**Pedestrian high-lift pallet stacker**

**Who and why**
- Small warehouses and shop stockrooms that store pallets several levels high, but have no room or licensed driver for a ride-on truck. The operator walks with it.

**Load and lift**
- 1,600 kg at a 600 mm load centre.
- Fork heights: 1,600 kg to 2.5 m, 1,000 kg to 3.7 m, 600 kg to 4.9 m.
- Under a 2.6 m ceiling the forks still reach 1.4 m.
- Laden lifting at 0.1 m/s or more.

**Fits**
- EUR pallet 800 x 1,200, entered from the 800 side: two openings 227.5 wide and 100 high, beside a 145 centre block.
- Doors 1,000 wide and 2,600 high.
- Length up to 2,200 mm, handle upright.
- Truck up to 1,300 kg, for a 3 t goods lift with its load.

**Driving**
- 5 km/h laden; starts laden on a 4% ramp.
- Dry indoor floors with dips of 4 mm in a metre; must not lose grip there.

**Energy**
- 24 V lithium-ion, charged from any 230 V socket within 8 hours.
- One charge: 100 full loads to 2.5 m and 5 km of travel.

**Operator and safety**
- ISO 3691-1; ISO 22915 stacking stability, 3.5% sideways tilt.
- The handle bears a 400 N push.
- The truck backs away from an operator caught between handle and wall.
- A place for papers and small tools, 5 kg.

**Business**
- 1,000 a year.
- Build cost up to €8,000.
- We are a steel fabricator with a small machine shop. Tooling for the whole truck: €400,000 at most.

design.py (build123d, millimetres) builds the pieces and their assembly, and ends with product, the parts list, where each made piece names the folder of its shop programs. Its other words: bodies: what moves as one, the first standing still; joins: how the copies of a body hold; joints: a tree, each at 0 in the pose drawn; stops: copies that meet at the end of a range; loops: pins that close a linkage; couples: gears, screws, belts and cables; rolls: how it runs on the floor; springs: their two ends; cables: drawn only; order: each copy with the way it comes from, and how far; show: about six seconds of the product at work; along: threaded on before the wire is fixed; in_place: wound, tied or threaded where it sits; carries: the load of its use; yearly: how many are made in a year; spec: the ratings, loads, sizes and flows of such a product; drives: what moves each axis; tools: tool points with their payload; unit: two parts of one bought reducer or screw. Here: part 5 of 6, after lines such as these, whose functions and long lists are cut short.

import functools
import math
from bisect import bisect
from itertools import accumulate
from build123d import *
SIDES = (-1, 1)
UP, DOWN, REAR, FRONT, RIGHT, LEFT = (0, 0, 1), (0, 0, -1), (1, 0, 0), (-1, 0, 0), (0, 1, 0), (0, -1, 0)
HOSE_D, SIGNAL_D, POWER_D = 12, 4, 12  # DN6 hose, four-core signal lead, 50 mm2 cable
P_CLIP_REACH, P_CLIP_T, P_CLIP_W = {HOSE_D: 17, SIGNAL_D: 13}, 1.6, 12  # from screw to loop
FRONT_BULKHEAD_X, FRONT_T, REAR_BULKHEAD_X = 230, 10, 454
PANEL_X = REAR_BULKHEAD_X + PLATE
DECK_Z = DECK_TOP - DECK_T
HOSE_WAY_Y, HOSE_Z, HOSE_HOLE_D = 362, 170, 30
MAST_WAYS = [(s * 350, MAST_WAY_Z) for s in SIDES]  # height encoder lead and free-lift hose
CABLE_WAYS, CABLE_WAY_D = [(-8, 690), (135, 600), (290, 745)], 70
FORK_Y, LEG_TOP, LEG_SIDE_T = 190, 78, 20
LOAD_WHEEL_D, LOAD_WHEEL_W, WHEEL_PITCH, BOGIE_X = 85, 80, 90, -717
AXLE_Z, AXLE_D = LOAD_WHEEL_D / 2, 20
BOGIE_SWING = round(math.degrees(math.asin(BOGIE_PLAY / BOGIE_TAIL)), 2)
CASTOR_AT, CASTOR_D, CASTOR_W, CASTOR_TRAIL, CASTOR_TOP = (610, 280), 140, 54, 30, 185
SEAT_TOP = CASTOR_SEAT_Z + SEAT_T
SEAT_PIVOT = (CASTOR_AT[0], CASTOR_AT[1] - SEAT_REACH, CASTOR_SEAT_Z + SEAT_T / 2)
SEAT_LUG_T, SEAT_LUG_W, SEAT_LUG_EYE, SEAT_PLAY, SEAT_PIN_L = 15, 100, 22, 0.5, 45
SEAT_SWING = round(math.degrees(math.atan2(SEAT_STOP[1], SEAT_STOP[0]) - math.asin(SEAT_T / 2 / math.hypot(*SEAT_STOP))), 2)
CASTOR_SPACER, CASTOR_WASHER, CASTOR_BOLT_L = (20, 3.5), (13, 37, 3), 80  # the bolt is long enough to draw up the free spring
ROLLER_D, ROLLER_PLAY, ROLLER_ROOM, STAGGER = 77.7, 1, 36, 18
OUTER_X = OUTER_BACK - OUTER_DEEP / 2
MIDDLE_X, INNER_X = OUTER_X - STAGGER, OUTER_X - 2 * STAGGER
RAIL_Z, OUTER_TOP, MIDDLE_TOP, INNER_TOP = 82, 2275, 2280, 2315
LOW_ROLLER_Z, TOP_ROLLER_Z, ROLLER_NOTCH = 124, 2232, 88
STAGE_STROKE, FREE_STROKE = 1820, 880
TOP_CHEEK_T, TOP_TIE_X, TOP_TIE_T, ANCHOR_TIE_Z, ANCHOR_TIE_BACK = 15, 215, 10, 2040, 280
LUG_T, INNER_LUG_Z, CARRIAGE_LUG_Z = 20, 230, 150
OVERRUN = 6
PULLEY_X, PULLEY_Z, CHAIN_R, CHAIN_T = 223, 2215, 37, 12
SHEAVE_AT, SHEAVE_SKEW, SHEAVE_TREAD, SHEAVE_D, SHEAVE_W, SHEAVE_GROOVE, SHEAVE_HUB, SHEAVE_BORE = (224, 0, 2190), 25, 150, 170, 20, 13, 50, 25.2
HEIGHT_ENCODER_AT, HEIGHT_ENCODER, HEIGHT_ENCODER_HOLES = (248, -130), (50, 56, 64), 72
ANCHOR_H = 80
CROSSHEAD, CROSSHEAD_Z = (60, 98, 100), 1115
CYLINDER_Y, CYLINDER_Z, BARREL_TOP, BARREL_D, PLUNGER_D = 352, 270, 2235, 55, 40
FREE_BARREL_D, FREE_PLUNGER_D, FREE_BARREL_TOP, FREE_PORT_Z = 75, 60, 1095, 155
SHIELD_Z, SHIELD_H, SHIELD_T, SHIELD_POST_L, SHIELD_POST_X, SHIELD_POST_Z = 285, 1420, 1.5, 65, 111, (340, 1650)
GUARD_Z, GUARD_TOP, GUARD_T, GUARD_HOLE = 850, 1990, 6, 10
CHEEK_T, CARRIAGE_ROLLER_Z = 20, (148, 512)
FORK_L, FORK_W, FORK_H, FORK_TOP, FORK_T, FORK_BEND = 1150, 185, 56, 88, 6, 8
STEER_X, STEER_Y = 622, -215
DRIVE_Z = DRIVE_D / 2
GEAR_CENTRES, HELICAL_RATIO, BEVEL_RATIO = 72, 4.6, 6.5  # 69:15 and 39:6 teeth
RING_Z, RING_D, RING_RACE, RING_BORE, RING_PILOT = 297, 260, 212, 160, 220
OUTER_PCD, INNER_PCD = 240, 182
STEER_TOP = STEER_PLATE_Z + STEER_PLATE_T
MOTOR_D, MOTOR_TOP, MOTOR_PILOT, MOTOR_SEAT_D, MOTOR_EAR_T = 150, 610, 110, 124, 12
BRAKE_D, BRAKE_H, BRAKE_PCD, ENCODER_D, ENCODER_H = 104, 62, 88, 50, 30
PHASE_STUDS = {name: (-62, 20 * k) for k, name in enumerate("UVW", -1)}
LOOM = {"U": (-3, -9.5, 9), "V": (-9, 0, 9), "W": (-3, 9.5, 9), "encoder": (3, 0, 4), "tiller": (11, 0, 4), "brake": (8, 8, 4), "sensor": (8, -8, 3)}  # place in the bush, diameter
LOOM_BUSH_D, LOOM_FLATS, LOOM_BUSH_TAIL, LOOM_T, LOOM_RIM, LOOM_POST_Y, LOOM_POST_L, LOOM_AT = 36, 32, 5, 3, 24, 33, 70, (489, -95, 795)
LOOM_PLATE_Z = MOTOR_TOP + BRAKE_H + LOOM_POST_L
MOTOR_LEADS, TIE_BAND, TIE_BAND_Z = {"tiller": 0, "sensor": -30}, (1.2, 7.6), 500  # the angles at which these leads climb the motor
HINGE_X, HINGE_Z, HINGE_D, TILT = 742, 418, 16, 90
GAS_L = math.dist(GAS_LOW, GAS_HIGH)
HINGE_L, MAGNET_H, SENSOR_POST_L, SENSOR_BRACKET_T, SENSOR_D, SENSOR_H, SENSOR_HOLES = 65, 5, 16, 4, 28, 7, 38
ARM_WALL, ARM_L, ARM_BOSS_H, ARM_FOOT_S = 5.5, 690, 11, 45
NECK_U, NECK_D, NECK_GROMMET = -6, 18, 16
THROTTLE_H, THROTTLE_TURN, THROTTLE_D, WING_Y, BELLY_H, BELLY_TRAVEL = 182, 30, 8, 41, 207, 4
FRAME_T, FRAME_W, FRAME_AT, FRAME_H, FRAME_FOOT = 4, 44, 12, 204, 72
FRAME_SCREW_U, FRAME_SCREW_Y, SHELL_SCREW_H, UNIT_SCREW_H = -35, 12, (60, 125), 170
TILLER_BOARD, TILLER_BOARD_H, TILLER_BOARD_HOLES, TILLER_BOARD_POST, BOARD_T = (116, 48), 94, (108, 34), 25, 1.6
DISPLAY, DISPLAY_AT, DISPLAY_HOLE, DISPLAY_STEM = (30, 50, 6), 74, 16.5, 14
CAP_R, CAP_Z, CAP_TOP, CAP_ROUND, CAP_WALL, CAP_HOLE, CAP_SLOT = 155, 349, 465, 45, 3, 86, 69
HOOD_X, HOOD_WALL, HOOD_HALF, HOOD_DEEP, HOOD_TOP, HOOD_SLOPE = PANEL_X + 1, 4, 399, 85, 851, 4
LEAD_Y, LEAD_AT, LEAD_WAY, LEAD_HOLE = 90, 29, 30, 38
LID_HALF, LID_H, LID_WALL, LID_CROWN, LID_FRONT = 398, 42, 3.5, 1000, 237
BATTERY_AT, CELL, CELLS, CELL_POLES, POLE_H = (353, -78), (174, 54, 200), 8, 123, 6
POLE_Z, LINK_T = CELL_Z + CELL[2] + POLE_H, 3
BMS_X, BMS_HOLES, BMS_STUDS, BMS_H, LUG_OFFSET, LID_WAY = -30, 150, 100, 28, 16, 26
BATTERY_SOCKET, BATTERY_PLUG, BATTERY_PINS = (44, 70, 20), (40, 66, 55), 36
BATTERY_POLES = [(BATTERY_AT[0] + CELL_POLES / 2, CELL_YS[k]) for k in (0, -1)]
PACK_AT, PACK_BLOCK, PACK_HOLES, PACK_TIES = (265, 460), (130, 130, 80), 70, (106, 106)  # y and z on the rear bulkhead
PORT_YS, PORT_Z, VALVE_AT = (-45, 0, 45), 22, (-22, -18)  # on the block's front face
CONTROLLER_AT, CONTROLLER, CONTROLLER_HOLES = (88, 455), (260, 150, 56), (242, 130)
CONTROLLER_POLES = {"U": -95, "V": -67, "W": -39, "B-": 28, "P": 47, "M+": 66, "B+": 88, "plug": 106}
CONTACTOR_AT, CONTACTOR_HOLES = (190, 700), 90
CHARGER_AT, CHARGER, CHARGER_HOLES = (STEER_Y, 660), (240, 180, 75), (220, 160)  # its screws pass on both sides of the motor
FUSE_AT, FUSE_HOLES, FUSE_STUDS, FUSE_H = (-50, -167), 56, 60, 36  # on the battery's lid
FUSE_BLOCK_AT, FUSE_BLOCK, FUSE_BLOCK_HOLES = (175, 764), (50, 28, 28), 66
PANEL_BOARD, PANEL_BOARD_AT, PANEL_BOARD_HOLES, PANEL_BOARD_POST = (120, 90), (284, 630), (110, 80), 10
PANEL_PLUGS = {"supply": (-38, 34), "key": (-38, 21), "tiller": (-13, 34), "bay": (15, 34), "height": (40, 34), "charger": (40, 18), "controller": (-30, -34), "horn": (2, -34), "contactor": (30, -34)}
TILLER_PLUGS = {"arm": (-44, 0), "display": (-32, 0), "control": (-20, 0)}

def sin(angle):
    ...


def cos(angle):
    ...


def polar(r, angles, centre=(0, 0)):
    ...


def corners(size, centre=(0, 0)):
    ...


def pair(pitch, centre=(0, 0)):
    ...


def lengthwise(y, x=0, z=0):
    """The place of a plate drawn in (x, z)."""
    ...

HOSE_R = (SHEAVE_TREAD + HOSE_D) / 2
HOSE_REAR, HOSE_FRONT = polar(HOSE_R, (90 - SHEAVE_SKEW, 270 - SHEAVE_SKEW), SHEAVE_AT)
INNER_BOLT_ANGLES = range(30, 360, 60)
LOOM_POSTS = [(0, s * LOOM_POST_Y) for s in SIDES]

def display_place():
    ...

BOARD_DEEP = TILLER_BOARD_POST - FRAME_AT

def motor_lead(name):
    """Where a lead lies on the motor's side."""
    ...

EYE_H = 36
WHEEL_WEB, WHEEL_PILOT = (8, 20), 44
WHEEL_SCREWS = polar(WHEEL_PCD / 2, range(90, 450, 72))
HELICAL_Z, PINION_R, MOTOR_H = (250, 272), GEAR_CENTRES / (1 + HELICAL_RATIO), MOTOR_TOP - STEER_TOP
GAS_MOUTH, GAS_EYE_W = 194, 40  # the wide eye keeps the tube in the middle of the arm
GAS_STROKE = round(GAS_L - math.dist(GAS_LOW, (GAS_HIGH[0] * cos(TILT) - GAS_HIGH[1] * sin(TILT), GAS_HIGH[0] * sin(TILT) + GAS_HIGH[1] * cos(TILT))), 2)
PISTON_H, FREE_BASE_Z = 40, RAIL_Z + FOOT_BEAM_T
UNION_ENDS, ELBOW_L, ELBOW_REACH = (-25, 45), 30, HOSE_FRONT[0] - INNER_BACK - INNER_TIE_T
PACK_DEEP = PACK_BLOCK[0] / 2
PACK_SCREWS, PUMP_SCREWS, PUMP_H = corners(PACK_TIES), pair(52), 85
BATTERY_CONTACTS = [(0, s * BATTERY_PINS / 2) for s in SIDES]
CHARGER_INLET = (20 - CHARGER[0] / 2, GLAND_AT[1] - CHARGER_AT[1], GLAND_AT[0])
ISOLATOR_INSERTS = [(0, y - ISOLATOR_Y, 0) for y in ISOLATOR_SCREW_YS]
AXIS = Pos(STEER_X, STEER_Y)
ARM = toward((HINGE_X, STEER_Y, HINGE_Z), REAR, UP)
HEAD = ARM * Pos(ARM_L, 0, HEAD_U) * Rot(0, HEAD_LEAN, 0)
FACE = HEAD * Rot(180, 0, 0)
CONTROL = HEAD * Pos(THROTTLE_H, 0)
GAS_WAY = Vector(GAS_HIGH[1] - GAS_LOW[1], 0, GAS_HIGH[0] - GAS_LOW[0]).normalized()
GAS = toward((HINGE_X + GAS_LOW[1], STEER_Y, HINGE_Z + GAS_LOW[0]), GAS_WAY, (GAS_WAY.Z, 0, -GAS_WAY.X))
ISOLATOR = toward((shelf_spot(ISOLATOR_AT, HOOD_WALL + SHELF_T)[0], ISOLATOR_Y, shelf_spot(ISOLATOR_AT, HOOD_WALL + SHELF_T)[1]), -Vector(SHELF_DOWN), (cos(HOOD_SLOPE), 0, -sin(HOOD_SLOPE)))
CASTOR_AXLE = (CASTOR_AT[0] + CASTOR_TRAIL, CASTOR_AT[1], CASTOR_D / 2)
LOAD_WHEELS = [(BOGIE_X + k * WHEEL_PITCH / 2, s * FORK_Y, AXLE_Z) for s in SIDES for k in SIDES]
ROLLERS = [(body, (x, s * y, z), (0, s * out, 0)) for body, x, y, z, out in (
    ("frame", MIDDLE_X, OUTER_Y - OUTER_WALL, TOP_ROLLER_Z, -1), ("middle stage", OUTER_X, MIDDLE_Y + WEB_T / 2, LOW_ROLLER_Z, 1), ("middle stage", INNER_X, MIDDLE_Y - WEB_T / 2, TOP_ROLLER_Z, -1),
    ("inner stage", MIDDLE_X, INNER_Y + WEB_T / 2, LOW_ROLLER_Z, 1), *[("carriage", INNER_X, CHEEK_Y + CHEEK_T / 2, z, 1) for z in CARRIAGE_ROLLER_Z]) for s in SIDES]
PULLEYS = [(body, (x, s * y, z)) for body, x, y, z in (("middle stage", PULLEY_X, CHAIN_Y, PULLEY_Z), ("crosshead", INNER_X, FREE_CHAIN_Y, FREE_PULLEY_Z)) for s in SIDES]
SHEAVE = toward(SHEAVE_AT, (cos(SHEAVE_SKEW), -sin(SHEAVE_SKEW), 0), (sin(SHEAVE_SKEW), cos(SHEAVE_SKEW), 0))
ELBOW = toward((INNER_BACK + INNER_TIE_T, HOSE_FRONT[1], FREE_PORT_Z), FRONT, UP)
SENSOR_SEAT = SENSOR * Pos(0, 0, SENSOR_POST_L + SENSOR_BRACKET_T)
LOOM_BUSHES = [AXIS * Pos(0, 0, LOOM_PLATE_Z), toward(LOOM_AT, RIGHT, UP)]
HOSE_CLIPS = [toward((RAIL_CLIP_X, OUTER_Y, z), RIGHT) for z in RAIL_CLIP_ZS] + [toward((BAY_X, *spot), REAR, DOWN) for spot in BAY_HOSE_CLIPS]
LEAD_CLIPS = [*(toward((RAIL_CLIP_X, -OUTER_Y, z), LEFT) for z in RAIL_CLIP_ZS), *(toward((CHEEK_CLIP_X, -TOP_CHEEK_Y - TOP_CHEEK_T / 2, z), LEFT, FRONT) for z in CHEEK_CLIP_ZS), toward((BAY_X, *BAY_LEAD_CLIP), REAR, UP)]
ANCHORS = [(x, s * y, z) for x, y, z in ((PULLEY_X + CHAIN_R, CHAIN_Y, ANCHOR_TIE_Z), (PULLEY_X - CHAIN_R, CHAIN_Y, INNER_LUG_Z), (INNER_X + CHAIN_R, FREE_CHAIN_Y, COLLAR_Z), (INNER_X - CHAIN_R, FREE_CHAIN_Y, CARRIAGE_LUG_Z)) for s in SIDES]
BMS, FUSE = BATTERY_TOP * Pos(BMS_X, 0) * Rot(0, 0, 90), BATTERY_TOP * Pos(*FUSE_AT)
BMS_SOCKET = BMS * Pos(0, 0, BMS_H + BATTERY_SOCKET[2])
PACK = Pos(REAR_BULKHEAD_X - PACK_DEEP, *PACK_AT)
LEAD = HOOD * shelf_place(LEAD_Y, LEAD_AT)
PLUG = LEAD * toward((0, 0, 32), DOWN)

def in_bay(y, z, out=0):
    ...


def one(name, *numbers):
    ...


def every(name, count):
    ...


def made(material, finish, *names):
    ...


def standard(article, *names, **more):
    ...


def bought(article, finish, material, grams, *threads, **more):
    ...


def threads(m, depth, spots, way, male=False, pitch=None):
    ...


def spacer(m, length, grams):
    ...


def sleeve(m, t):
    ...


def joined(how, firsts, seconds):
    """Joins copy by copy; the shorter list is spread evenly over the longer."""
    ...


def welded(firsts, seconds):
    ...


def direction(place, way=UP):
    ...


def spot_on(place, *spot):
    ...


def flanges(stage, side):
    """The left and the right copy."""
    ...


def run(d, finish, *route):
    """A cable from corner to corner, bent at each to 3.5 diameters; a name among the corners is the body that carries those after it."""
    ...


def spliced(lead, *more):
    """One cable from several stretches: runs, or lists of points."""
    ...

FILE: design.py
def over_wheel(body, place, r):
    """Half a turn over the top of a wheel whose X points to where the cable arrives, and whose Y points up."""
    return [[body, list(spot_on(place, r * cos(a), r * sin(a))), list(direction(place, (-sin(a), cos(a), 0)))] for a in range(0, 181, 45)]


def chain(fixed, n, moving):
    """Leaf chain LH0866 from anchor n over its pulley to the anchor two further on."""
    (x0, y, z0), (x1, _, z1) = ANCHORS[n - 1], ANCHORS[n + 1]
    body, (x, _, z) = next(p for p in PULLEYS if p[1][1] == y)
    return {"d": CHAIN_T, "finish": "blackened steel", "through": [[fixed, [x0, y, z0 + ANCHOR_H], list(UP)], *over_wheel(body, lengthwise(y, x, z), CHAIN_R), [moving, [x1, y, z1 + ANCHOR_H], list(DOWN)]]}


def pole(name):
    return (PANEL_X + 38, CONTROLLER_AT[0] + CONTROLLER_POLES[name], CONTROLLER_AT[1] + CONTROLLER[1] / 2 + 10)


def level(spot, z):
    return (spot[0], spot[1], z)


def plug(name, x):
    """From a socket of the distribution board straight out to x."""
    y, z = PANEL_BOARD_AT[0] + PANEL_PLUGS[name][0], PANEL_BOARD_AT[1] + PANEL_PLUGS[name][1]
    return [(PANEL_X + PANEL_BOARD_POST + BOARD_T, y, z), (x, y, z)]

def loom(name, finish, start, *onward):
    """A lead from its start on the drive unit up through the turning bush, free to the fixed bush."""
    x, y, d = LOOM[name]
    top, lane, z = spot_on(LOOM_BUSHES[0], x, y, LOOM_T + LOOM_BUSH_TAIL), LOOM_AT[0] + y, LOOM_AT[2] + x
    return spliced(run(d, finish, "drive unit", *start, level(top, LOOM_PLATE_Z - 21), top), run(d, finish, (STEER_X - 55, STEER_Y + y, z), (lane, STEER_Y + y, z), (lane, LOOM_AT[1] + 33, z), *onward))


def phase(name):
    stud, lane = spot_on(AXIS, *PHASE_STUDS[name], MOTOR_TOP + 16), LOOM_AT[0] + LOOM[name][1] + 30
    return loom(name, "#e06a10 rubber", [stud, level(stud, 690)], (lane, pole(name)[1], 640), level(pole(name), 570), pole(name))


def signal(name, start, y, *end):
    """A thin lead of the loom: behind the isolator and across to y, and from there down to its end."""
    lane, z = LOOM_AT[0] + LOOM[name][1] + 38, LOOM_AT[2] + LOOM[name][0]
    return loom(name, BLACK, start, (lane, -36, z), (lane, y, z), *end)


def to_controller(name, start, y):
    return signal(name, start, y, (LOOM_AT[0] + LOOM[name][1] + 38, y, 600), level(pole("plug"), 565), pole("plug"))


def up_motor(name, z):
    """From the height z along the motor's side, and in to that of the brake."""
    on_brake = polar((BRAKE_D + LOOM[name][2]) / 2 + 1, [MOTOR_LEADS[name]])[0]
    return [spot_on(AXIS, *motor_lead(name), at) for at in (z, MOTOR_TOP + 4)] + [spot_on(AXIS, *on_brake, MOTOR_TOP + BRAKE_H + up) for up in (-22, 12)]


def tiller_cable():
    """Gripped in the neck and tied to the motor. It rolls on to the hinge pin as the tiller tilts, and the loop that hangs between the lugs gives the length."""
    board = [spot_on(FACE, TILLER_BOARD_H + TILLER_PLUGS["arm"][0], 0, BOARD_DEEP - 7), spot_on(FACE, 24, 0, 11)]
    arm = [(ARM_L + 9, 0, NECK_U), (ARM_L - 25, 0, NECK_U), (580, 0, -18), (427, 0, 5), (300, 8, 27), (255, 8, 27), (160, 15, 20), (75, 13, 7), (45, 0, 3), (14, 0, -12), (0, 0, -12)]
    down = run(SIGNAL_D, BLACK, "tiller", *board, *(spot_on(ARM, *spot) for spot in arm))
    side, socket = spot_on(AXIS, *motor_lead("tiller"), HINGE_Z - 24), plug("tiller", 527)
    r = (HINGE_X - 12 - side[0]) / 2
    return spliced(down, [["drive unit", [side[0] + r, STEER_Y, side[2] - r], list(FRONT)]], signal("tiller", up_motor("tiller", side[2]), socket[0][1], *socket[::-1]))


def spiral_lead():
    """The charger's three-core lead: from its gland to the coils that hang under its parked plug."""
    inlet, tail = Vector(spot_on(in_bay(*CHARGER_AT), *CHARGER_INLET)), Vector(spot_on(PLUG, 0, 0, 60))
    r, pitch, turns = 8.5, 7.5, 18
    low = tail.Z - 25 - pitch * turns
    lead = run(6.5, BLACK, inlet + Vector(0, 22, 0), (inlet.X, -20, inlet.Z), (tail.X - 8, -20, inlet.Z), (tail.X + r, LEAD_Y - 40, low - 1), (tail.X + r, LEAD_Y, low))
    lead["through"] += [["frame", [tail.X + r * cos(a), LEAD_Y + r * sin(a), low + pitch * a / 360], [-sin(a), cos(a), pitch / (2 * math.pi * r)]] for a in range(90, 360 * turns + 1, 90)]
    lead["through"].append(["frame", list(tail), list(direction(LEAD))])
    return lead


def port(n, x):
    """From port n of the valve block straight out to x."""
    return [(at, PACK_AT[0] + PORT_YS[n], PACK_AT[1] + PORT_Z) for at in (PORT_X, x)]


def in_clip(place, d):
    return spot_on(place, P_CLIP_REACH[d], 0, d / 2 + P_CLIP_T + 0.2)


def free_lift_hoses():
    """Up the right rail to the union, from there over the sheave to the elbow, and by a pipe to the cylinder."""
    side, rail_side, union = MAST_WAYS[1], in_clip(HOSE_CLIPS[0], HOSE_D), (*HOSE_REAR, ANCHOR_TIE_Z)
    feed = run(HOSE_D, BLACK, *port(1, 272), (272, PACK_AT[0], 570), (285, *side), (188, *side), (188, side[0], 830), level(rail_side, 940), level(rail_side, 1810), (HOSE_REAR[0], 345, 1905),
               (*HOSE_REAR, 1905), level(union, ANCHOR_TIE_Z + UNION_ENDS[0]))
    moving = [["frame", list(level(union, ANCHOR_TIE_Z + UNION_ENDS[1])), list(UP)], *over_wheel("middle stage", SHEAVE, HOSE_R), ["inner stage", list(spot_on(ELBOW, ELBOW_L, 0, -ELBOW_REACH)), list(DOWN)]]
    pipe = run(8, "zinc steel", "inner stage", spot_on(ELBOW, 0, 0, ELBOW_L), (INNER_X, HOSE_FRONT[1], FREE_PORT_Z), (INNER_X, -FREE_BARREL_D / 2, FREE_PORT_Z))
    return [feed, {**feed, "through": moving}, pipe]


def height_lead():
    """Along the front bulkhead, and up the left rail and its top cheek."""
    wall, rail_side, cheek = (in_clip(LEAD_CLIPS[k], SIGNAL_D) for k in (-1, 0, 3))
    way, socket = (BAY_WAY[0] + 8, BAY_WAY[1] - 18), (cheek[0], HEIGHT_ENCODER_AT[1] - HEIGHT_ENCODER[1] / 2, ANCHOR_TIE_Z + 60)
    return run(SIGNAL_D, BLACK, *plug("height", 496), (496, *way), (wall[0], *way), (wall[0], 200, wall[2]), (wall[0], -300, wall[2]), (262, *MAST_WAYS[0]), (rail_side[0], *MAST_WAYS[0]), level(rail_side, 830),
               level(rail_side, 1895), level(cheek, 1945), level(cheek, socket[2]), socket)


def to_cylinder(s):
    return [(272, s * HOSE_WAY_Y, HOSE_Z), (OUTER_X, s * CYLINDER_Y, HOSE_Z), (OUTER_X, s * CYLINDER_Y, CYLINDER_Z - 42)]


S355, DC01, SILVER, GREY, BLACK_PAINT, BLACK_PLASTIC, BLACK, RED = "structural steel S355", "steel DC01", "#c4c6c8 paint", "#a9acae paint", "#1d1e20 paint", "#26272a plastic", "black rubber", "red rubber"
PORT_X = REAR_BULKHEAD_X - PACK_BLOCK[0] - 6
PLUS, MINUS = [(x - LUG_OFFSET, y, POLE_Z + 18) for x, y in BATTERY_POLES]
BMS_PLUS, BMS_MINUS = [spot_on(BMS, *spot, BMS_H + 8) for spot in pair(BMS_STUDS)]
FUSE_IN, FUSE_OUT = [spot_on(FUSE, 0, s * FUSE_STUDS / 2, FUSE_H + 8) for s in SIDES]
PLUG_PLUS, PLUG_MINUS, PLUG_PILOT = [spot_on(BMS_SOCKET, *spot, BATTERY_PLUG[2]) for spot in (*BATTERY_CONTACTS, (12, 0))]
STOP_IN, STOP_OUT = [spot_on(ISOLATOR, 0, y, -70) for y in (-18, 18)]
BRANCH_Y, BRANCH_Z = FUSE_BLOCK_AT[0] + FUSE_BLOCK[0] / 2, FUSE_BLOCK_AT[1]
CHARGER_SIDE, BAY_HOSE = CHARGER_AT[0] - CHARGER_INLET[0], in_clip(HOSE_CLIPS[-1], HOSE_D)
BAY_WAY = CABLE_WAYS[2]
COIL = spot_on(PACK, -PACK_DEEP - 28, VALVE_AT[0], VALVE_AT[1] + 19)
HEAD_UP, HEAD_BACK_WAY = direction(HEAD, REAR), direction(HEAD)
GEARBOX = "drive gearbox 29.9:1, helical and spiral bevel reducer"
MOTOR = "induction traction motor 16 V 1.2 kW S2, 3500 rpm"
CASTOR_UNIT, ROLLER_UNIT, BALL_RING = "swivel castor 140x54, polyurethane", "combined bearing 77.7x40, mast roller with side thrust roller", "four-point slewing ball bearing 160x260x28, sealed"
MAIN_CYLINDER, FREE_CYLINDER = f"hydraulic plunger cylinder 40x{STAGE_STROKE}, 200 bar, with hose-burst valve", f"hydraulic plunger cylinder 60x{FREE_STROKE}, 200 bar, with hose-burst valve"
BRAKE, ENCODER, GAS_SPRING = "spring-applied brake 24 V 25 W, 12 Nm", "incremental encoder 12 V, 64 pulses", "damped gas spring 10/22, 1200 N"
CONTROL_UNIT = "tiller control unit 5 V: spring-centred Hall throttle with spring-return belly switch (NO and NC), shaft ends knurled"
PINION_SEATS = every("Pinion bearing", 2) + one("Pinion seal")
GEAR_UNIT = one("Gearbox housing") + one("Gearbox output") + one("Gearbox layshaft") + one("Gearbox pinion") + every("Gearbox taper bearing", 2) + every("Gearbox ball bearing", 2) + one("Gearbox seal") + PINION_SEATS
MOTOR_UNIT = one("Motor housing") + one("Motor stator") + one("Motor rotor") + every("Motor bearing", 2)
RAILS, INNER_TIES, HEEL_PLATES = ["Left rail-1", "Right rail-1"], ["Inner foot tie-1", "Inner tie-1", "Inner top tie-1"], every("Heel plate", 2) + every("Right heel plate", 2)
EYE_BOLT = bought("eye bolt DIN 580 M6", "zinc steel", "steel", 42, threads(6, 13, [(0, 0, 0)], DOWN, True))
FLANGED_BUSH = bought("flanged plain bush 16x18x12, PTFE on bronze", "bronze", "phosphor bronze", 8)
MAST_TIES = ["Outer tie-1", "Upper tie-1"]


def carried(body):
    """The stubs, shims and roller hubs on a body."""
    return [f"Roller {part}-{n}" for n, roller in enumerate(ROLLERS, 1) if roller[0] == body for part in ("stub", "shim", "hub")]


def anchored(*numbers):
    return one("Chain anchor", *numbers) + one("Lock nut", *numbers) + one("Anchor nut", *numbers)


def hinge(name, on, at, axis, moves=None, **more):
    return {"name": name, "type": "hinge", "on": on, "moves": moves or name, "at": list(at), "axis": list(Vector(axis)), **more}


def slide(name, on, moves, at, axis, low, high, **more):
    return {"name": name, "type": "slide", "on": on, "moves": moves, "at": list(at), "axis": list(Vector(axis)), "range": [low, high], **more}


def stops(joint, ends, between):
    return [{"joint": joint, "at": end, "between": between} for end in ends]


product = {
    "name": "Pedestrian high-lift pallet stacker, 1600 kg, 24 V lithium-ion",
    "yearly": 1000,
    "pieces": {
        **made(S355, SILVER, "Side wall", "Front bulkhead", "Rear bulkhead", "Bay floor", "Skirt", "Deck", "Castor pedestal", "Castor seat", "Steering stop", "Cover tab", "Cover post", "Shelf bracket", "Loom bracket",
               "Leg side", "Leg core", "Leg tie"),
        **made(S355, GREY, "Left rail", "Right rail", "Outer pad", "Outer tie", "Upper tie", "Top cheek", "Top tie", "Anchor tie", "Cylinder foot", "Middle web", "Middle front flange", "Middle rear flange", "Middle pad", "Middle tie",
               "Inner web", "Inner front flange", "Inner rear flange", "Inner tie", "Foot beam", "Cylinder collar", "Inner lug", "Roller stub", "Head plate", "Head bar", "Head foot", "Pulley hanger",
               "Left middle front flange", "Left middle rear flange", "Left inner rear flange", "Inner foot tie", "Inner top tie", "Stage stop", "Carriage stop", "Sheave hanger",
               "Carriage plate", "Carriage cheek", "Carriage lug", "Carriage stud", "Fork", "Fork tip", "Fork bar", "Heel plate", "Right heel plate", "Backrest hoop", "Backrest slat"),
        **made(S355, "zinc steel", "Bogie plate", "Crosshead", "Steering spacer", "Steering plate", "Hinge lug", "Mast stay", "Head frame", "Head rib", "Chain guard", "Wheel spacer", "Sensor bracket", "Loom plate"),
        **made("steel C45", "blackened steel", "Wheel axle", "Bogie pivot", "Pulley"),
        **made("alloy steel 42CrMo4", "blackened steel", "Pulley pin", "Crosshead axle"),
        **made("mild steel S235", "#55585b paint", "Cylinder strap"),
        **made("mild steel S235", BLACK_PAINT, "Guard rail", "Guard bar"),
        **made(DC01, BLACK_PAINT, "Cylinder shield", "Document holder"),
        **made(DC01, "#4a4f55 paint", "Battery side", "Battery end", "Battery lid"),
        **made(DC01, "zinc steel", "Castor shim"),
        **made("copper", "tin", "Cell link"),
        **made("foam", "black foam", "Cell pad", "End pad", "Side pad"),
        **made("acetal (POM)", BLACK_PLASTIC, "Hose sheave"),
        **made("PC", "clear", "Mast guard"),
        **made("aluminium A356", SILVER, "Tiller arm"),
        **made("PA6-GF30", BLACK_PLASTIC, "Front shell", "Rear shell"),
        **made("PA6-GF30", "#85888b plastic", "Throttle wing"),
        **made("PA6-GF30", "#d8232a plastic", "Belly button"),
        **made("silicone", "#8d9093 rubber", "Keypad"),
        **made("PP", "#f98200 plastic", "Motor cover"),
        **made("PP", BLACK_PLASTIC, "Top cover", "Steering cap", "Cover mat"),
        **made("PET", "#e8e4d4 plastic", "Case liner", "Cell separator"),
        **made("FR4", "green", "Tiller board", "Distribution board"),
        **made(S355, SILVER, "Castor lug"),
        **made(S355, "zinc steel", "Castor spacer"),
        **made("spring steel", "blackened steel", "Castor spring"),

        # the set screws, the castor's stop bolt, and the screws of wheels, drive unit, cylinders and mast, come coated with thread lock
        **standard("ISO4762 M4x12", "Encoder screw", "Height screw"),
        **standard("ISO4762 M5x8", "Earth screw"),
        **standard("ISO4762 M5x10", "Contactor screw"),
        **standard("ISO4762 M5x12", "Fuse screw"),
        **standard("ISO4762 M5x70", "Brake screw"),
        **standard("ISO4762 M6x10", "Pole screw", "Horn screw"),
        **standard("ISO4762 M6x12", "Frame screw", "Strap screw"),
        **standard("ISO4762 M6x16", "Controller screw", "Charger screw"),
        **standard("ISO4762 M6x100", "Pump screw", "Tank screw"),
        **standard("ISO4762 M8x12", "Battery screw"),
        **standard("ISO4762 M8x16", "Chain guard screw"),
        **standard("ISO4762 M8x20", "Motor screw"),
        **standard("ISO4762 M8x40", "Deck screw"),
        **standard("ISO4762 M8x85", "Ring screw"),
        **standard("ISO4762 M8x95", "Stay screw"),
        **standard("ISO4762 M10x25", "Wheel screw", "Pack screw", "Stop screw", "Castor screw"),
        **standard("ISO4762 M12x40", "Head screw"),
        **standard("ISO4762 M12x45", "Plunger screw"),
        **standard("ISO4762 M16x45", "Barrel screw"),
        **standard("ISO7380 M3x6", "Tiller board screw", "Board screw"),
        **standard("ISO7380 M4x8", "Shell screw", "Sensor screw"),
        **standard("ISO7380 M4x12", "Control screw"),
        **standard("ISO7380 M5x10", "Holder screw", "Clip screw", "Lid screw", "Manager screw"),
        **standard("ISO7380 M5x16", "Mat screw"),
        **standard("ISO7380 M6x6", "Pillar screw"),
        **standard("ISO7380 M6x12", "Cap screw", "Shelf screw", "Top cover screw", "Shield screw", "Loom screw"),
        **standard("ISO7380 M6x16", "Guard bar screw"),
        **standard("ISO7380 M6x40", "Guard screw"),
        **standard("ISO7380 M8x16", "Cover screw"),
        **standard("ISO10642 M4x12", "Isolator screw"),
        **standard("ISO4026 M5x16", "Hinge screw"),
        **standard("ISO4026 M8x25", "Pivot screw"),
        **standard("ISO4017 M12x25", "Mast bolt"),
        **standard(f"ISO4017 M12x{CASTOR_BOLT_L}", "Castor bolt"),
        **standard("ISO7089 M12", "Mast washer", "Head washer"),
        **standard("ISO4017 M16x25", "Lashing bolt"),
        **standard("GLAND M12", "Charger gland"),
        **standard("ISO7089 M16", "Lashing washer"),
        **standard("ISO4035 M16", "Lashing nut"),
        **standard("ISO4035 M16x1.5", "Display nut", "Key nut"),
        **standard("ISO4035 M14x1.5", "Union nut"),
        **standard("ISO4035 M20", "Cylinder nut"),
        **standard("ISO4032 M14", "Lock nut", "Anchor nut"),
        **standard("ISO7040 M5", "Mat nut"),
        **standard("CLINCH M5", "Case nut", "Manager nut", "Fuse nut", "Holder nut"),
        **standard("CLINCH M6", "Shelf nut", "Eye nut"),
        **standard("TAPPING 3.5x13", "Grip screw"),
        **standard("ISO2338 12x140", "Bogie stop"),
        **standard("ISO2338 8x20", "Battery dowel"),
        **standard("ISO2338 8x35", "Lower spring pin"),
        **standard("ISO2338 8x60", "Upper spring pin", "Chain keeper"),
        **standard("BEARING 6204", "Wheel bearing inner", "Wheel bearing outer"),
        "Tiller stop": bought("hardened dowel pin ISO 8734 12x65", "steel", "steel", 57),
        "Hinge pin": bought("dowel pin ISO 8733 16x65, tapped M8", "steel", "steel", 97, threads(8, 12, [(0, 0, 0)], UP)),
        "Castor pin": bought(f"dowel pin ISO 8733 16x{SEAT_PIN_L}, tapped M8", "steel", "steel", 66, threads(8, 12, [(0, 0, 0)], UP)),
        "Castor washer": bought("large washer ISO 7093 13x37x3, 300 HV", "zinc steel", "steel", 22),
        "Axle pin": bought("spring pin ISO 8752 4x40", "blackened steel", "spring steel", 2.5),
        "Lifting eye": EYE_BOLT,
        "Wire eye": EYE_BOLT,
        "Hose clip": bought("rubber-lined P-clip DIN 3016, 12", "zinc steel", "steel", 6),
        "Lead clip": bought("rubber-lined P-clip DIN 3016, 4", "zinc steel", "steel", 3),
        "Barrel clamp": bought("worm-drive hose clamp DIN 3017, 40 to 60", "steel", "stainless steel 304", 28),
        "Cable tie": bought("cable tie 7.6x550", BLACK_PLASTIC, "PA6", 6),
        "Loom bush": bought("split multi-hole strain relief grommet 36x3", BLACK, "rubber", 12),
        "Hose union": bought("bulkhead union 8L, M14x1.5", "zinc steel", "steel", 65, threads(14, UNION_ENDS[1] - UNION_ENDS[0], [(0, 0, UNION_ENDS[0])], UP, True, 1.5)),
        "Hose elbow": bought("bulkhead elbow 8L, M14x1.5", "zinc steel", "steel", 85, threads(14, ELBOW_L, [(0, 0, 0)], UP, True, 1.5)),
        "Wheel shim": bought("shim washer DIN 988 20x28x1", "steel", "steel", 2),
        "Roller shim": bought("shim washer DIN 988 40x50x1, chosen at assembly", "steel", "steel", 5.5),
        "Circlip": bought("circlip DIN 471 25x1.2", "blackened steel", "spring steel", 2, flexible=True),
        "Pulley bush": bought("wrapped plain bush 25x28x30, PTFE on bronze", "bronze", "phosphor bronze", 28),
        "Hinge bush": FLANGED_BUSH,
        "Castor bush": FLANGED_BUSH,
        "Cap post": spacer(6, CAP_TOP - CAP_WALL - STEER_TOP, 62),
        "Loom post": spacer(6, LOOM_POST_L, 45),
        "Sensor post": spacer(4, SENSOR_POST_L, 5),
        "Shield post": spacer(6, SHIELD_POST_L, 42),
        "Tiller board post": spacer(3, TILLER_BOARD_POST, 5),
        "Board post": spacer(3, PANEL_BOARD_POST, 2),
        "Hose grommet": bought("rubber grommet 30x10", BLACK, "rubber", 5),
        "Cable grommet": bought("rubber grommet 70x8", BLACK, "rubber", 12),
        "Lid grommet": bought("rubber grommet 26x3", BLACK, "rubber", 2),
        "Neck grommet": bought("rubber strain relief grommet 16x4", BLACK, "rubber", 1),
        "Lead grommet": bought("rubber grommet 30x3", BLACK, "rubber", 3),
        "Wall plug": bought("blind rubber grommet 30x8", "#b8babc rubber", "rubber", 5),
        "Cap sleeve": sleeve(6, CAP_WALL),
        "Shelf sleeve": sleeve(6, HOOD_WALL),
        "Cover sleeve": sleeve(8, HOOD_WALL),
        "Top cover sleeve": sleeve(6, LID_WALL),
        "Guard sleeve": sleeve(6, GUARD_T),
        "Chain anchor": bought("leaf chain anchor M14 for LH0866, with its pin", "blackened steel", "steel", 165, threads(14, 66, [(0, 0, -20)], UP, True)),
        "Load wheel": bought("load wheel 85x80, polyurethane on a steel core", "#c9a877 rubber", "polyurethane", 1150),
        "Drive wheel": bought("drive wheel 230x75, polyurethane on an iron rim, five holes on 80", "#7a4a26 rubber", "polyurethane", 6200),
        "Castor plate": bought(CASTOR_UNIT, "zinc steel", "steel", 1400),
        "Castor fork": bought(CASTOR_UNIT, "zinc steel", "steel", 1000),
        "Castor wheel": bought(CASTOR_UNIT, "#c9a877 rubber", "polyurethane", 2300),
        "Roller hub": bought(ROLLER_UNIT, "steel", "steel", 250),
        "Roller ring": bought(ROLLER_UNIT, "steel", "steel", 420),
        "Gearbox housing": bought(GEARBOX, "#3b3e42 paint", "cast iron", 15000, threads(8, 18, [(*p, RING_Z) for p in polar(INNER_PCD / 2, INNER_BOLT_ANGLES)], DOWN)),
        "Gearbox output": bought(GEARBOX, "steel", "steel", 2700, threads(10, 15, [(*p, WHEEL_WEB[1]) for p in WHEEL_SCREWS], UP)),
        "Gearbox layshaft": bought(GEARBOX, "steel", "steel", 2000),
        "Gearbox pinion": bought(GEARBOX, "steel", "steel", 430),
        "Pinion bearing": bought(GEARBOX, "steel", "steel", 130),
        "Pinion seal": bought(GEARBOX, BLACK, "rubber NBR", 15),
        "Gearbox taper bearing": bought(GEARBOX, "steel", "steel", 230),
        "Gearbox ball bearing": bought(GEARBOX, "steel", "steel", 105),
        "Gearbox seal": bought(GEARBOX, BLACK, "rubber NBR", 15),
        "Ball ring outer": bought(BALL_RING, "blackened steel", "steel", 3500, threads(8, DECK_Z - RING_Z - 1, [(*p, DECK_Z - RING_Z) for p in polar(OUTER_PCD / 2, range(0, 360, 45))], DOWN)),
        "Ball ring inner": bought(BALL_RING, "blackened steel", "steel", 3300),
        "Motor housing": bought(MOTOR, "aluminium", "aluminium", 4000, threads(5, 12, [(*p, MOTOR_H) for p in polar(BRAKE_PCD / 2, (0, 120, 240))], DOWN)),
        "Motor stator": bought(MOTOR, "copper", "steel", 9500),
        "Motor rotor": bought(MOTOR, "steel", "steel", 5200),
        "Motor bearing": bought(MOTOR, "steel", "steel", 105),
        "Brake body": bought(BRAKE, "zinc steel", "steel", 2400, threads(4, 10, [(*p, BRAKE_H) for p in polar(32, (60, 240))], DOWN), threads(6, 12, [(*p, BRAKE_H) for p in LOOM_POSTS], DOWN)),
        "Brake disc": bought(BRAKE, "#5a4636 plastic", "steel", 150),
        "Encoder case": bought(ENCODER, BLACK_PLASTIC, "PBT-GF30", 50),
        "Encoder wheel": bought(ENCODER, "steel", "steel", 40),
        "Gas spring rod": bought(GAS_SPRING, "chrome", "steel", 160),
        "Gas spring tube": bought(GAS_SPRING, BLACK_PAINT, "steel", 180),
        "Angle sensor": bought("touchless Hall angle sensor 12 V, two channels, 0.5 deg", BLACK_PLASTIC, "PBT-GF30", 15),
        "Sensor magnet": bought("screw-in position magnet M8, for an angle sensor", "zinc steel", "steel", 9, threads(8, 10, [(0, 0, 0)], DOWN, True)),
        "Control case": bought(CONTROL_UNIT, BLACK_PLASTIC, "PBT-GF30", 60, threads(4, 10, [(UNIT_SCREW_H - THROTTLE_H, s * FRAME_SCREW_Y, FRAME_AT) for s in SIDES], DOWN)),
        "Throttle shaft": bought(CONTROL_UNIT, "steel", "steel", 40),
        "Belly plunger": bought(CONTROL_UNIT, "steel", "steel", 12),
        "Display": bought("LED panel display 5 V, with self-adhesive seal and M16x1.5 stem", "#15202a plastic", "PC", 20, threads(16, DISPLAY_STEM, [(0, 0, 0)], DOWN, True, 1.5)),
        "Main barrel": bought(MAIN_CYLINDER, BLACK_PAINT, "steel", 11500, threads(20, 34, [(0, 0, 0)], DOWN, True)),
        "Main plunger": bought(MAIN_CYLINDER, "chrome", "steel", 10400, threads(12, 28, [(0, 0, MIDDLE_TOP - CYLINDER_Z)], DOWN)),
        "Free barrel": bought(FREE_CYLINDER, BLACK_PAINT, "steel", 9000, threads(16, 24, [(0, 0, 0)], UP)),
        "Free plunger": bought(FREE_CYLINDER, "chrome", "steel", 8800, threads(20, 21, [(0, 0, CROSSHEAD_Z - FREE_BASE_Z)], UP, True)),
        "Valve block": bought("power pack manifold with check valve and relief valve, set to 185 bar", "aluminium", "aluminium", 3500, threads(10, 20, [(PACK_DEEP, s * PACK_HOLES / 2, 0) for s in SIDES], FRONT),
                              threads(6, 18, [(*p, -PACK_BLOCK[2] / 2) for p in PUMP_SCREWS], UP), threads(20, 30, [(-PACK_DEEP, *VALVE_AT)], REAR, pitch=1.5), threads(12, 14, [(0, PACK_DEEP, 0)], LEFT, pitch=1.5)),
        "Pump motor": bought("DC pump motor 24 V 3.2 kW S3, 3000 rpm", BLACK_PAINT, "steel", 11000),
        "Gear pump": bought("gear pump 3.7 cm3, 10.5 l/min, 200 bar, with strainer", "aluminium", "aluminium", 1500),
        "Oil tank": bought("oil tank 9 l with filler-breather and brass inserts, filled", "#e8e4d4 plastic", "HDPE", 8700, threads(6, 12, [(*p, 0) for p in PACK_SCREWS], DOWN)),
        "Lowering valve": bought("proportional cartridge valve 24 V 1 A, normally shut", BLACK_PLASTIC, "steel", 350, threads(20, 26, [(0, 0, 0)], DOWN, True, 1.5)),
        "Pressure sensor": bought("pressure sensor 250 bar, 24 V", "steel", "steel", 70, threads(12, 12, [(0, 0, 0)], DOWN, True, 1.5)),
        "Cell": bought("prismatic LiFePO4 cell 3.2 V 205 Ah", "#2a62b8 plastic", "aluminium", 4000, threads(6, 9, [(*p, CELL[2] + POLE_H) for p in pair(CELL_POLES)], DOWN)),
        "Cable lug": bought("angled cable lug 50 mm2, M6", "tin", "copper", 26),
        "Earth washer": bought("serrated lock washer DIN 6798 A 5.3", "zinc steel", "spring steel", 0.4),
        "Earth lug": bought("ring terminal cable lug 1.5 mm2, M5", "tin", "copper", 1),
        "Battery manager": bought("battery management unit 8S 24 V 400 A, with protection, thermistor and battery socket", "aluminium", "aluminium", 850),
        "Battery plug": bought("battery plug 24 V 400 A, keyed, with pilot contacts", "#d8232a plastic", "PA6", 260),
        "Main fuse": bought("fuse 300 A 48 V in its holder", BLACK_PLASTIC, "PBT-GF30", 150),
        "Fuse block": bought("fuse block 48 V with fuses of 7.5 A and 50 A", BLACK_PLASTIC, "PBT-GF30", 60),
        "Charger": bought("on-board charger 230 V, 24 V 35 A, sealed, with input and output fuses and CAN", "aluminium", "aluminium", 3000, threads(12, 10, [CHARGER_INLET], REAR, pitch=1.5),
                          threads(6, 8, [(*p, 0) for p in corners(CHARGER_HOLES)], UP)),
        "Controller": bought("combined motor controller 24 V: 150 A traction inverter and 270 A pump chopper, CAN", "#33363a plastic", "aluminium", 2300),
        "Contactor": bought("main contactor 24 V 400 A", BLACK_PLASTIC, "PBT-GF30", 600),
        "Horn": bought("horn 24 V 1 A", BLACK_PAINT, "steel", 150),
        "Isolator": bought("emergency stop battery isolator switch 24 V 400 A", BLACK_PLASTIC, "PBT-GF30", 350, threads(8, 10, [(0, 0, 18)], UP, True), threads(4, 11, ISOLATOR_INSERTS, DOWN)),
        "Stop knob": bought("mushroom knob 42, with M8 insert", "#d8232a plastic", "PA6", 22, threads(8, 13, [(0, 0, 0)], UP)),
        "Key switch": bought("key switch 24 V 10 A, M16x1.5", "chrome", "zinc", 45, threads(16, 14, [(0, 0, 0)], DOWN, True, 1.5)),
        "Height encoder": bought("absolute draw-wire encoder 24 V, 2000 mm, two channels, CAN", "#33363a plastic", "PBT-GF30", 250),
        "Mains plug": bought("mains plug CEE 7/7, 230 V 16 A", BLACK_PLASTIC, "PVC", 50),
    },
    "bodies": {
        "frame": ["Rear bulkhead-1"],
        "drive unit": ["Gearbox housing-1", *every("Gearbox taper bearing", 2), *every("Gearbox ball bearing", 2), "Gearbox seal-1", "Ball ring inner-1", "Steering spacer-1", "Steering plate-1", *every("Hinge lug", 2), *every("Hinge bush", 2),
                       *every("Ring screw", 6), "Motor housing-1", "Motor stator-1", *every("Motor bearing", 2), *every("Motor screw", 4), "Brake body-1", *every("Brake screw", 3), "Encoder case-1", *every("Encoder screw", 2),
                       *PINION_SEATS, *every("Loom post", 2), "Loom plate-1", *every("Loom screw", 2), "Loom bush-1", "Cable tie-1", *every("Sensor post", 2), "Sensor bracket-1",
                       "Angle sensor-1", *every("Sensor screw", 4), *every("Cap post", 3), "Steering cap-1", *every("Cap sleeve", 3), *every("Cap screw", 3), "Tiller stop-1", "Lower spring pin-1"],
        "drive wheel": ["Gearbox output-1", "Drive wheel-1", *every("Wheel screw", 5)],
        "layshaft": ["Gearbox layshaft-1"],
        "rotor": ["Motor rotor-1", "Gearbox pinion-1", "Brake disc-1", "Encoder wheel-1"],
        "tiller": ["Tiller arm-1", "Hinge pin-1", "Sensor magnet-1", "Hinge screw-1", "Upper spring pin-1", "Head frame-1", *every("Head rib", 2), "Neck grommet-1", *every("Frame screw", 2), "Control case-1", *every("Control screw", 2), *every("Tiller board post", 4), "Tiller board-1",
                   *every("Tiller board screw", 4), "Keypad-1", "Front shell-1", "Rear shell-1", "Display-1", "Display nut-1", *every("Shell screw", 2), *every("Grip screw", 4)],
        "gas rod": ["Gas spring rod-1"],
        "gas tube": ["Gas spring tube-1"],
        "throttle": ["Throttle shaft-1", *every("Throttle wing", 2)],
        "belly button": ["Belly plunger-1", "Belly button-1"],
        "castor seat": ["Castor seat-1", *every("Castor pin", 2), "Castor shim-1", "Castor plate-1", *every("Castor screw", 4)],
        "castor": ["Castor fork-1"],
        "castor wheel": ["Castor wheel-1"],
        **{f"bogie {n}": [f"{name}-{k}" for name in ("Bogie plate", "Wheel axle", "Wheel spacer") for k in (2 * n - 1, 2 * n)]
           + [f"{name}-{k}" for name in ("Wheel bearing inner", "Wheel shim", "Axle pin") for k in range(4 * n - 3, 4 * n + 1)] for n in (1, 2)},
        **{f"load wheel {n}": one("Load wheel", n) + one("Wheel bearing outer", 2 * n - 1, 2 * n) for n in range(1, 5)},
        "middle stage": [*every("Middle web", 2), *flanges("Middle", "front"), *flanges("Middle", "rear"), *every("Middle pad", 6), *every("Middle tie", 3), *carried("middle stage"), "Head plate-1", "Head bar-1",
                         *every("Head foot", 2), *every("Pulley hanger", 4), *every("Head screw", 4), *every("Pulley pin", 3), *every("Circlip", 3), *every("Main plunger", 2), *every("Plunger screw", 2),
                         *every("Head washer", 4), *every("Chain keeper", 2), *every("Sheave hanger", 2), *one("Stage stop", 3, 4), "Wire eye-1"],
        "inner stage": [*every("Inner web", 2), *flanges("Inner", "front"), *flanges("Inner", "rear"), *INNER_TIES, "Foot beam-1", "Cylinder collar-1", *every("Inner lug", 2), *carried("inner stage"),
                        "Free barrel-1", "Barrel screw-1", *anchored(3, 4, 5, 6), "Carriage stop-1", *every("Stop screw", 4), *every("Stage stop", 2), "Hose elbow-1", "Union nut-3"],
        "crosshead": ["Free plunger-1", "Crosshead-1", "Crosshead axle-1", *one("Circlip", 4, 5), "Chain guard-1", *every("Chain guard screw", 2)],
        "carriage": ["Carriage plate-1", *every("Carriage cheek", 2), *every("Carriage lug", 2), *every("Fork", 2), *every("Fork tip", 2), *every("Fork bar", 4), *HEEL_PLATES, *every("Carriage stud", 2), "Backrest hoop-1",
                     *every("Backrest slat", 3), *carried("carriage"), *anchored(7, 8)],
        **{f"roller {n}": one("Roller ring", n) for n in range(1, len(ROLLERS) + 1)},
        **{f"pulley {n}": one("Pulley", n) + one("Pulley bush", n) for n in range(1, len(PULLEYS) + 1)},
        "hose sheave": ["Hose sheave-1"],
    },
    # All welds are MAG fillets, but for the butt seams of skirt, fork tips and battery case, and for the forks' roots: there the fork's top is
    # welded through to the carriage plate, sealed from below through the leg's notch, and its toes are ground. The leg tie is welded all round, on top in ground bevels.
    "joins": [
        *welded(every("Leg side", 4), every("Leg core", 2)), *welded(every("Leg side", 4), one("Rear bulkhead")), *welded(every("Leg side", 4), one("Front bulkhead")), *welded(one("Leg side", 2, 3), one("Leg tie")),
        *welded(one("Bay floor"), ["Front bulkhead-1", "Rear bulkhead-1"]), *welded(every("Side wall", 2), one("Front bulkhead")), *welded(every("Side wall", 2), one("Rear bulkhead")), *welded(every("Side wall", 2), one("Bay floor")),
        *welded(["Deck-1", "Skirt-1"], one("Rear bulkhead")), *welded(["Skirt-1", "Castor pedestal-1", *every("Castor lug", 2), *every("Steering stop", 2)], one("Deck")),
        *welded(every("Cover tab", 4), ["Front bulkhead-1", "Rear bulkhead-1"]), *welded([*every("Cover post", 2), "Shelf bracket-1"], one("Rear bulkhead")), *welded(one("Loom bracket"), one("Shelf bracket")),
        *welded(every("Outer pad", 4), RAILS * 2), *welded(every("Outer pad", 4), MAST_TIES), *welded(every("Top cheek", 2), RAILS), *welded(every("Cylinder foot", 2), RAILS),
        *welded(every("Top cheek", 2), one("Anchor tie")), *welded([*every("Top cheek", 2), "Anchor tie-1"], one("Top tie")),
        *[join for stage in ("Middle", "Inner") for side in ("front", "rear") for join in welded(flanges(stage, side), every(f"{stage} web", 2))],
        *welded(every("Middle pad", 6), flanges("Middle", "rear") * 3), *welded(every("Middle pad", 6), every("Middle tie", 3)), *welded(flanges("Inner", "rear") * 3, INNER_TIES),
        *welded(every("Stage stop", 4), ["Inner foot tie-1", "Middle tie-3"]), *welded(every("Guard rail", 2), one("Guard bar")),
        *welded([*every("Inner web", 2), "Inner foot tie-1"], one("Foot beam")), *welded(one("Cylinder collar"), one("Inner tie")), *welded(every("Inner lug", 2), flanges("Inner", "rear")),
        *welded(every("Roller stub", 12), RAILS + every("Middle web", 2) * 2 + every("Inner web", 2) + every("Carriage cheek", 2) * 2),
        *welded(["Head bar-1", *every("Head foot", 2), *every("Pulley hanger", 4), *every("Sheave hanger", 2)], one("Head plate")), *welded(every("Pulley hanger", 4), one("Head bar")),
        *welded(every("Head foot", 2), one("Pulley hanger", 1, 4)), *welded(every("Head rib", 2), one("Head frame")),
        *welded([*every("Carriage cheek", 2), *every("Carriage lug", 2), *every("Carriage stud", 2), *every("Fork", 2), *HEEL_PLATES, "Backrest hoop-1", *every("Backrest slat", 3)], one("Carriage plate")),
        *welded(every("Fork tip", 2), every("Fork", 2)), *welded(every("Fork bar", 4), every("Fork", 2)), *welded(HEEL_PLATES, every("Fork", 2) * 2), *welded(every("Backrest slat", 3), one("Backrest hoop")),
        *welded(every("Hinge lug", 2), one("Steering plate")), *welded(every("Battery side", 2) * 2, every("Battery end", 2)), *welded(one("Battery side", 1), one("Battery side", 2)),
        *joined("press", every("Roller hub", 12), every("Roller stub", 12)), *joined("press", every("Pulley bush", 4), every("Pulley", 4)), *joined("press", every("Hinge bush", 2), every("Hinge lug", 2)),
        *joined("press", every("Castor bush", 2), every("Castor lug", 2)), *joined("press", every("Castor pin", 2), one("Castor seat")),
        *joined("press", every("Wheel bearing outer", 8), every("Load wheel", 4)), *joined("press", every("Pulley hanger", 4), every("Chain keeper", 2)),
        *joined("press", one("Bogie plate", 1, 2, 1, 2, 3, 4, 3, 4), every("Axle pin", 8)), *joined("press", every("Axle pin", 8), every("Wheel axle", 4)), *joined("press", every("Leg side", 4), every("Bogie stop", 2)),

        *joined("press", one("Brake disc"), one("Motor rotor")), *joined("press", ["Hinge pin-1", "Upper spring pin-1"], one("Tiller arm")),
        *joined("press", every("Hinge lug", 2), one("Tiller stop")), *joined("press", every("Hinge lug", 2), one("Lower spring pin")),
        *joined("press", every("Throttle wing", 2), one("Throttle shaft")), *joined("press", one("Belly button"), one("Belly plunger")),
        *joined("press", every("Case nut", 4), one("Battery end", 1, 2, 1, 2)), *joined("press", every("Manager nut", 2) + every("Fuse nut", 2), one("Battery lid")),
        *joined("press", every("Eye nut", 2), every("Battery end", 2)), *joined("press", every("Battery dowel", 2), one("Bay floor")), *joined("press", one("Battery plug"), one("Battery manager")),
        *joined("clamp", every("Barrel clamp", 4), every("Main barrel", 2)), *joined("tie", one("Cable tie"), one("Motor housing")),
        *joined("glue", every("Cell separator", CELLS - 1), every("Cell", CELLS - 1)), *joined("glue", every("End pad", 2), every("Battery end", 2)), *joined("glue", every("Side pad", 2), every("Battery side", 2)),
        *joined("glue", one("Case liner"), every("Battery side", 2)),
        *joined("press", every("Holder nut", 2), one("Document holder")), *joined("press", [*every("Shelf nut", 2), "Lead grommet-1"], one("Shelf bracket")),
        *joined("glue", ["Cell pad-1", "Encoder wheel-1", "Display-1"], ["Battery lid-1", "Motor rotor-1", "Front shell-1"]),
        *joined("rests", one("Mains plug"), one("Lead grommet")),  # the coils of its lead draw it into its seat
    ],
    "joints": [
        hinge("steering", "frame", (STEER_X, STEER_Y, DECK_Z - 14), UP, "drive unit", range=[-90, 90]),
        hinge("drive wheel", "drive unit", (STEER_X, STEER_Y, DRIVE_Z), RIGHT),
        hinge("layshaft", "drive unit", (STEER_X, STEER_Y + GEAR_CENTRES, 215), UP),
        hinge("rotor", "drive unit", (STEER_X, STEER_Y, STEER_TOP + MOTOR_H / 2), UP),
        # the hand holds the tiller down; let go, its gas spring stands it up against the stop
        hinge("tiller", "drive unit", (HINGE_X, STEER_Y, HINGE_Z), RIGHT, range=[0, TILT], holds_by="hand"),
        hinge("gas rod", "drive unit", GAS.position, RIGHT),
        slide("gas spring", "gas rod", "gas tube", spot_on(GAS, 0, 0, GAS_MOUTH), GAS_WAY, -GAS_STROKE, 0),
        # springs inside the control unit return the throttle and the belly button when the hand lets go
        hinge("throttle", "tiller", CONTROL.position, RIGHT, range=[-THROTTLE_TURN, THROTTLE_TURN], holds_by="hand"),
        slide("belly button", "tiller", "belly button", spot_on(CONTROL, 18, 0), HEAD_UP, -BELLY_TRAVEL, 0, holds_by="hand"),
        hinge("castor seat", "frame", SEAT_PIVOT, REAR, range=[0, SEAT_SWING]),
        hinge("castor", "castor seat", (*CASTOR_AT, CASTOR_TOP - 22), UP),
        hinge("castor wheel", "castor", CASTOR_AXLE, RIGHT),
        *[hinge(f"bogie {n}", "frame", (BOGIE_X, s * FORK_Y, AXLE_Z), RIGHT, range=[-BOGIE_SWING, BOGIE_SWING], holds_by="load") for n, s in enumerate(SIDES, 1)],
        *[hinge(f"load wheel {n}", f"bogie {(n + 1) // 2}", spot, RIGHT) for n, spot in enumerate(LOAD_WHEELS, 1)],
        slide("main lift", "frame", "middle stage", (MIDDLE_X, 0, TOP_ROLLER_Z), UP, 0, STAGE_STROKE),
        slide("inner lift", "middle stage", "inner stage", (INNER_X, 0, TOP_ROLLER_Z), UP, 0, STAGE_STROKE + OVERRUN),
        slide("free lift", "inner stage", "crosshead", (INNER_X, 0, FREE_BARREL_TOP), UP, 0, FREE_STROKE),
        slide("fork lift", "inner stage", "carriage", (INNER_X, 0, sum(CARRIAGE_ROLLER_Z) / 2), UP, 0, 2 * FREE_STROKE + OVERRUN),
        *[hinge(f"roller {n}", body, Vector(spot) + Vector(way) * ROLLER_ROOM / 2, RIGHT) for n, (body, spot, way) in enumerate(ROLLERS, 1)],
        *[hinge(f"pulley {n}", body, spot, RIGHT) for n, (body, spot) in enumerate(PULLEYS, 1)],
        hinge("hose sheave", "middle stage", SHEAVE_AT, direction(SHEAVE)),
    ],
    "stops": [
        *[{"joint": "steering", "at": 90 * s, "between": ["Steering plate-1", f"Steering stop-{n}"]} for n, s in enumerate(SIDES, 1)],
        *stops("tiller", (0, TILT), ["Tiller arm-1", "Tiller stop-1"]),
        *stops("throttle", (-THROTTLE_TURN, THROTTLE_TURN), ["Throttle shaft-1", "Control case-1"]),
        *stops("belly button", (-BELLY_TRAVEL, 0), ["Belly plunger-1", "Control case-1"]),
        *[stop for n in (1, 2) for stop in stops(f"bogie {n}", (-BOGIE_SWING, BOGIE_SWING), [f"Bogie plate-{2 * n}", f"Bogie stop-{n}"])],
        *stops("castor seat", [0], ["Castor seat-1", "Castor washer-1"]),
        *stops("castor seat", [SEAT_SWING], ["Castor seat-1", "Castor pedestal-1"]),
        *stops("main lift", (0, STAGE_STROKE), ["Main plunger-1", "Main barrel-1"]),
        *stops("free lift", (0, FREE_STROKE), ["Free plunger-1", "Free barrel-1"]),
        *stops("inner lift", [STAGE_STROKE + OVERRUN], ["Stage stop-1", "Stage stop-3"]),
        *stops("fork lift", [2 * FREE_STROKE + OVERRUN], ["Carriage cheek-1", "Carriage stop-1"]),
    ],
    "springs": [{"copy": "Castor spring-1", "from": ["castor seat", [*CASTOR_AT, SEAT_TOP]], "to": ["frame", [*CASTOR_AT, DECK_Z]]}],
    "loops": [{"between": ["gas tube", "tiller"], "at": list(spot_on(GAS, 0, 0, GAS_L)), "axis": list(RIGHT)}],
    "couples": [
        {"follows": "layshaft", "drive": "drive wheel", "ratio": -BEVEL_RATIO, "between": ["Gearbox layshaft-1", "Gearbox output-1"], "unit": True},
        {"follows": "rotor", "drive": "layshaft", "ratio": -HELICAL_RATIO, "between": ["Gearbox pinion-1", "Gearbox layshaft-1"], "unit": True},
        # the lift chains, which only pull; the weight of stage and carriage keeps them taut
        {"follows": "inner lift", "drive": "main lift", "ratio": 1, "cable": True},
        {"follows": "fork lift", "drive": "free lift", "ratio": 2, "cable": True},
    ],
    # Traction: the motor's 3.3 Nm (1.2 kW at 3500 rpm), and three times that for a start, through 29.9:1 at 92%; the peak starts the laden truck on 5%.
    # For 6 km/h the inverter weakens the field and runs it at 4140 rpm, where the laden truck asks 1 kW on the level.
    # Lift: 3.2 kW gives 10.5 l/min at 160 bar; the relief valve opens at 185.
    # One pump feeds both lifts, and the main lift's figures are those of its two cylinders together; their brake is the check valve
    "drives": [
        {"joint": "drive wheel", "by": ["Motor stator-1", "Motor rotor-1"], "rated": 90, "peak": 270, "speed": 830, "brake": True},
        {"joint": "main lift", "by": ["Main barrel-1", "Main plunger-1"], "rated": 40200, "peak": 46500, "speed": 70, "brake": True},
        {"joint": "free lift", "by": ["Free barrel-1", "Free plunger-1"], "rated": 45200, "peak": 52300, "speed": 62, "brake": True},
    ],
    # Rated 1600 kg up to a fork height of 2.5 m, 1000 kg up to 3.7 m and 600 kg up to 4.9 m. The height encoder reads the main lift over its whole stroke;
    # with it and the pressure sensor the controller stops the pump at these limits, and holds the truck to 2 km/h once the mast has opened.
    "tools": [{"on": "Fork-1", "at": [-600, 0, FORK_TOP], "payload_kg": 1600}],
    "rolls": {"along": list(FRONT), "wheels": [["drive wheel", "Drive wheel-1"], ["castor wheel", "Castor wheel-1"], *[[f"load wheel {n}", f"Load wheel-{n}"] for n in range(1, 5)]], "driven_by": "drive wheel"},
    "carries": [{"on": every("Fork", 2), "newtons": 15700}],
    # Rails and what hangs on them:
    # 25.6 V, fused at 300 A: cells, main fuse, battery plug, isolator (the red stop knob, which cuts all drives), contactor, controller B+; back by B-, the plug
    #   and the battery manager. Lifting while driving takes 260 A, and 350 A for the seconds of a start; switchgear of 400 A, cable of 50 mm2.
    #   Traction motor, 150 A peak: controller U, V, W, 25 mm2. Pump motor, 200 A: controller M+ and P, 35 mm2.
    #   Brake, 1 A, encoder and tiller angle sensor, 12 V: controller's plug, by their own leads in the loom.
    # 25.6 V, fused at 7.5 A in the fuse block at the contactor's live stud: distribution board, key switch, the board's two fuses; back to B-. With the key out, all of it is dead.
    #   Contactor coil, 0.5 A, and lowering valve, 1 A: controller's outputs, through the board. Horn, 1 A: the board's transistor.
    #   Pressure sensor: board's bay socket, on to the controller's input. Battery manager, height encoder and charger: CAN, by their sockets on the board.
    #   Tiller cable (supply and CAN): tiller board, which makes 5 V, 0.1 A for throttle, belly switch, keys and display.
    # 230 V, 5 A: plug and spiral lead to the charger, which gives 29 V, 35 A through the fuse block's 50 A fuse.
    #   Its CAN lead blocks travel while it charges; its earth wire goes to the rear bulkhead.
    "cables": [
        chain("frame", 1, "inner stage"), chain("frame", 2, "inner stage"), chain("inner stage", 5, "carriage"), chain("inner stage", 6, "carriage"),
        run(HOSE_D, BLACK, *port(0, BAY_HOSE[0]), (BAY_HOSE[0], -HOSE_WAY_Y, BAY_HOSE[2]), (BAY_HOSE[0], -HOSE_WAY_Y, 400), (272, -HOSE_WAY_Y, 290), *to_cylinder(-1)),
        run(HOSE_D, BLACK, *port(2, 272), (272, HOSE_WAY_Y, 350), *to_cylinder(1)),
        *free_lift_hoses(),
        {"d": 1, "finish": "steel", "through": [["frame", [*HEIGHT_ENCODER_AT, ANCHOR_TIE_Z + LUG_T + HEIGHT_ENCODER[2] + 8], list(UP)], ["middle stage", [*HEIGHT_ENCODER_AT, MIDDLE_TOP - EYE_H], list(UP)]]},
        *[run(POWER_D, finish, a, level(a, 420), level(b, 420), b) for finish, a, b in ((RED, PLUS, FUSE_IN), (RED, FUSE_OUT, BMS_PLUS), (BLACK, MINUS, BMS_MINUS))],
        run(POWER_D, RED, PLUG_PLUS, level(PLUG_PLUS, 500), (350, STOP_IN[1], 700), level(STOP_IN, 700), STOP_IN),
        run(POWER_D, RED, STOP_OUT, level(STOP_OUT, CONTACTOR_AT[1] + 20), (PANEL_X + 6, LEAD_Y, CONTACTOR_AT[1] + 20), (PANEL_X + 30, CONTACTOR_AT[0] - 38, CONTACTOR_AT[1] + 20)),
        run(POWER_D, RED, (PANEL_X + 30, CONTACTOR_AT[0] - 10, CONTACTOR_AT[1] - 46), (PANEL_X + 30, CONTACTOR_AT[0] - 10, 630), level(pole("B+"), 565), pole("B+")),
        run(POWER_D, BLACK, PLUG_MINUS, level(PLUG_MINUS, 600), (PLUG_MINUS[0], pole("B-")[1], 600), level(pole("B-"), 600), pole("B-")),
        *[run(10, finish, pole(name), level(pole(name), 600), (x, pole(name)[1], 600), (x, PACK_AT[0] - 68, 600)) for name, x, finish in (("P", 380, BLACK), ("M+", 412, RED))],
        *[phase(name) for name in PHASE_STUDS],
        to_controller("brake", [spot_on(AXIS, 36, 21, z) for z in (MOTOR_TOP + BRAKE_H, 700)], pole("plug")[1] + 2),
        to_controller("encoder", [spot_on(AXIS, *LOOM["encoder"][:2], MOTOR_TOP + BRAKE_H + ENCODER_H)], pole("plug")[1] + 8),
        to_controller("sensor", [spot_on(SENSOR_SEAT, -SENSOR_D / 2, 0, SENSOR_H / 2), *up_motor("sensor", HINGE_Z)], pole("plug")[1] - 2),
        tiller_cable(),
        run(3, BLACK, "tiller", spot_on(FACE, TILLER_BOARD_H + TILLER_PLUGS["control"][0], 0, BOARD_DEEP), spot_on(FACE, TILLER_BOARD_H + TILLER_PLUGS["control"][0], 0, 0), spot_on(FACE, THROTTLE_H - 22, 0, 0)),
        run(3, BLACK, "tiller", spot_on(FACE, TILLER_BOARD_H + TILLER_PLUGS["display"][0], 0, BOARD_DEEP + BOARD_T), spot_on(FACE, TILLER_BOARD_H + TILLER_PLUGS["display"][0], 0, 30), spot_on(FACE, 16, 0, 44), spot_on(FACE * display_place(), 0, 0, -DISPLAY_STEM - 12),
            spot_on(FACE * display_place(), 0, 0, -DISPLAY_STEM)),
        run(8, RED, (PANEL_X + 30, CONTACTOR_AT[0] - 35, CONTACTOR_AT[1] + 27), (PANEL_X + 20, CONTACTOR_AT[0] - 35, BRANCH_Z - FUSE_BLOCK[1] / 2)),
        run(SIGNAL_D, RED, (PANEL_X + 22, BRANCH_Y, BRANCH_Z - 7), (PANEL_X + 22, BRANCH_Y + 24, BRANCH_Z - 7), (505, plug("supply", 0)[0][1], 720), *plug("supply", 505)[::-1]),
        run(SIGNAL_D, BLACK, *[(x, y + 4, z) for x, y, z in plug("supply", 541)], (541, pole("B-")[1], 640), level(pole("B-"), 565), pole("B-")),
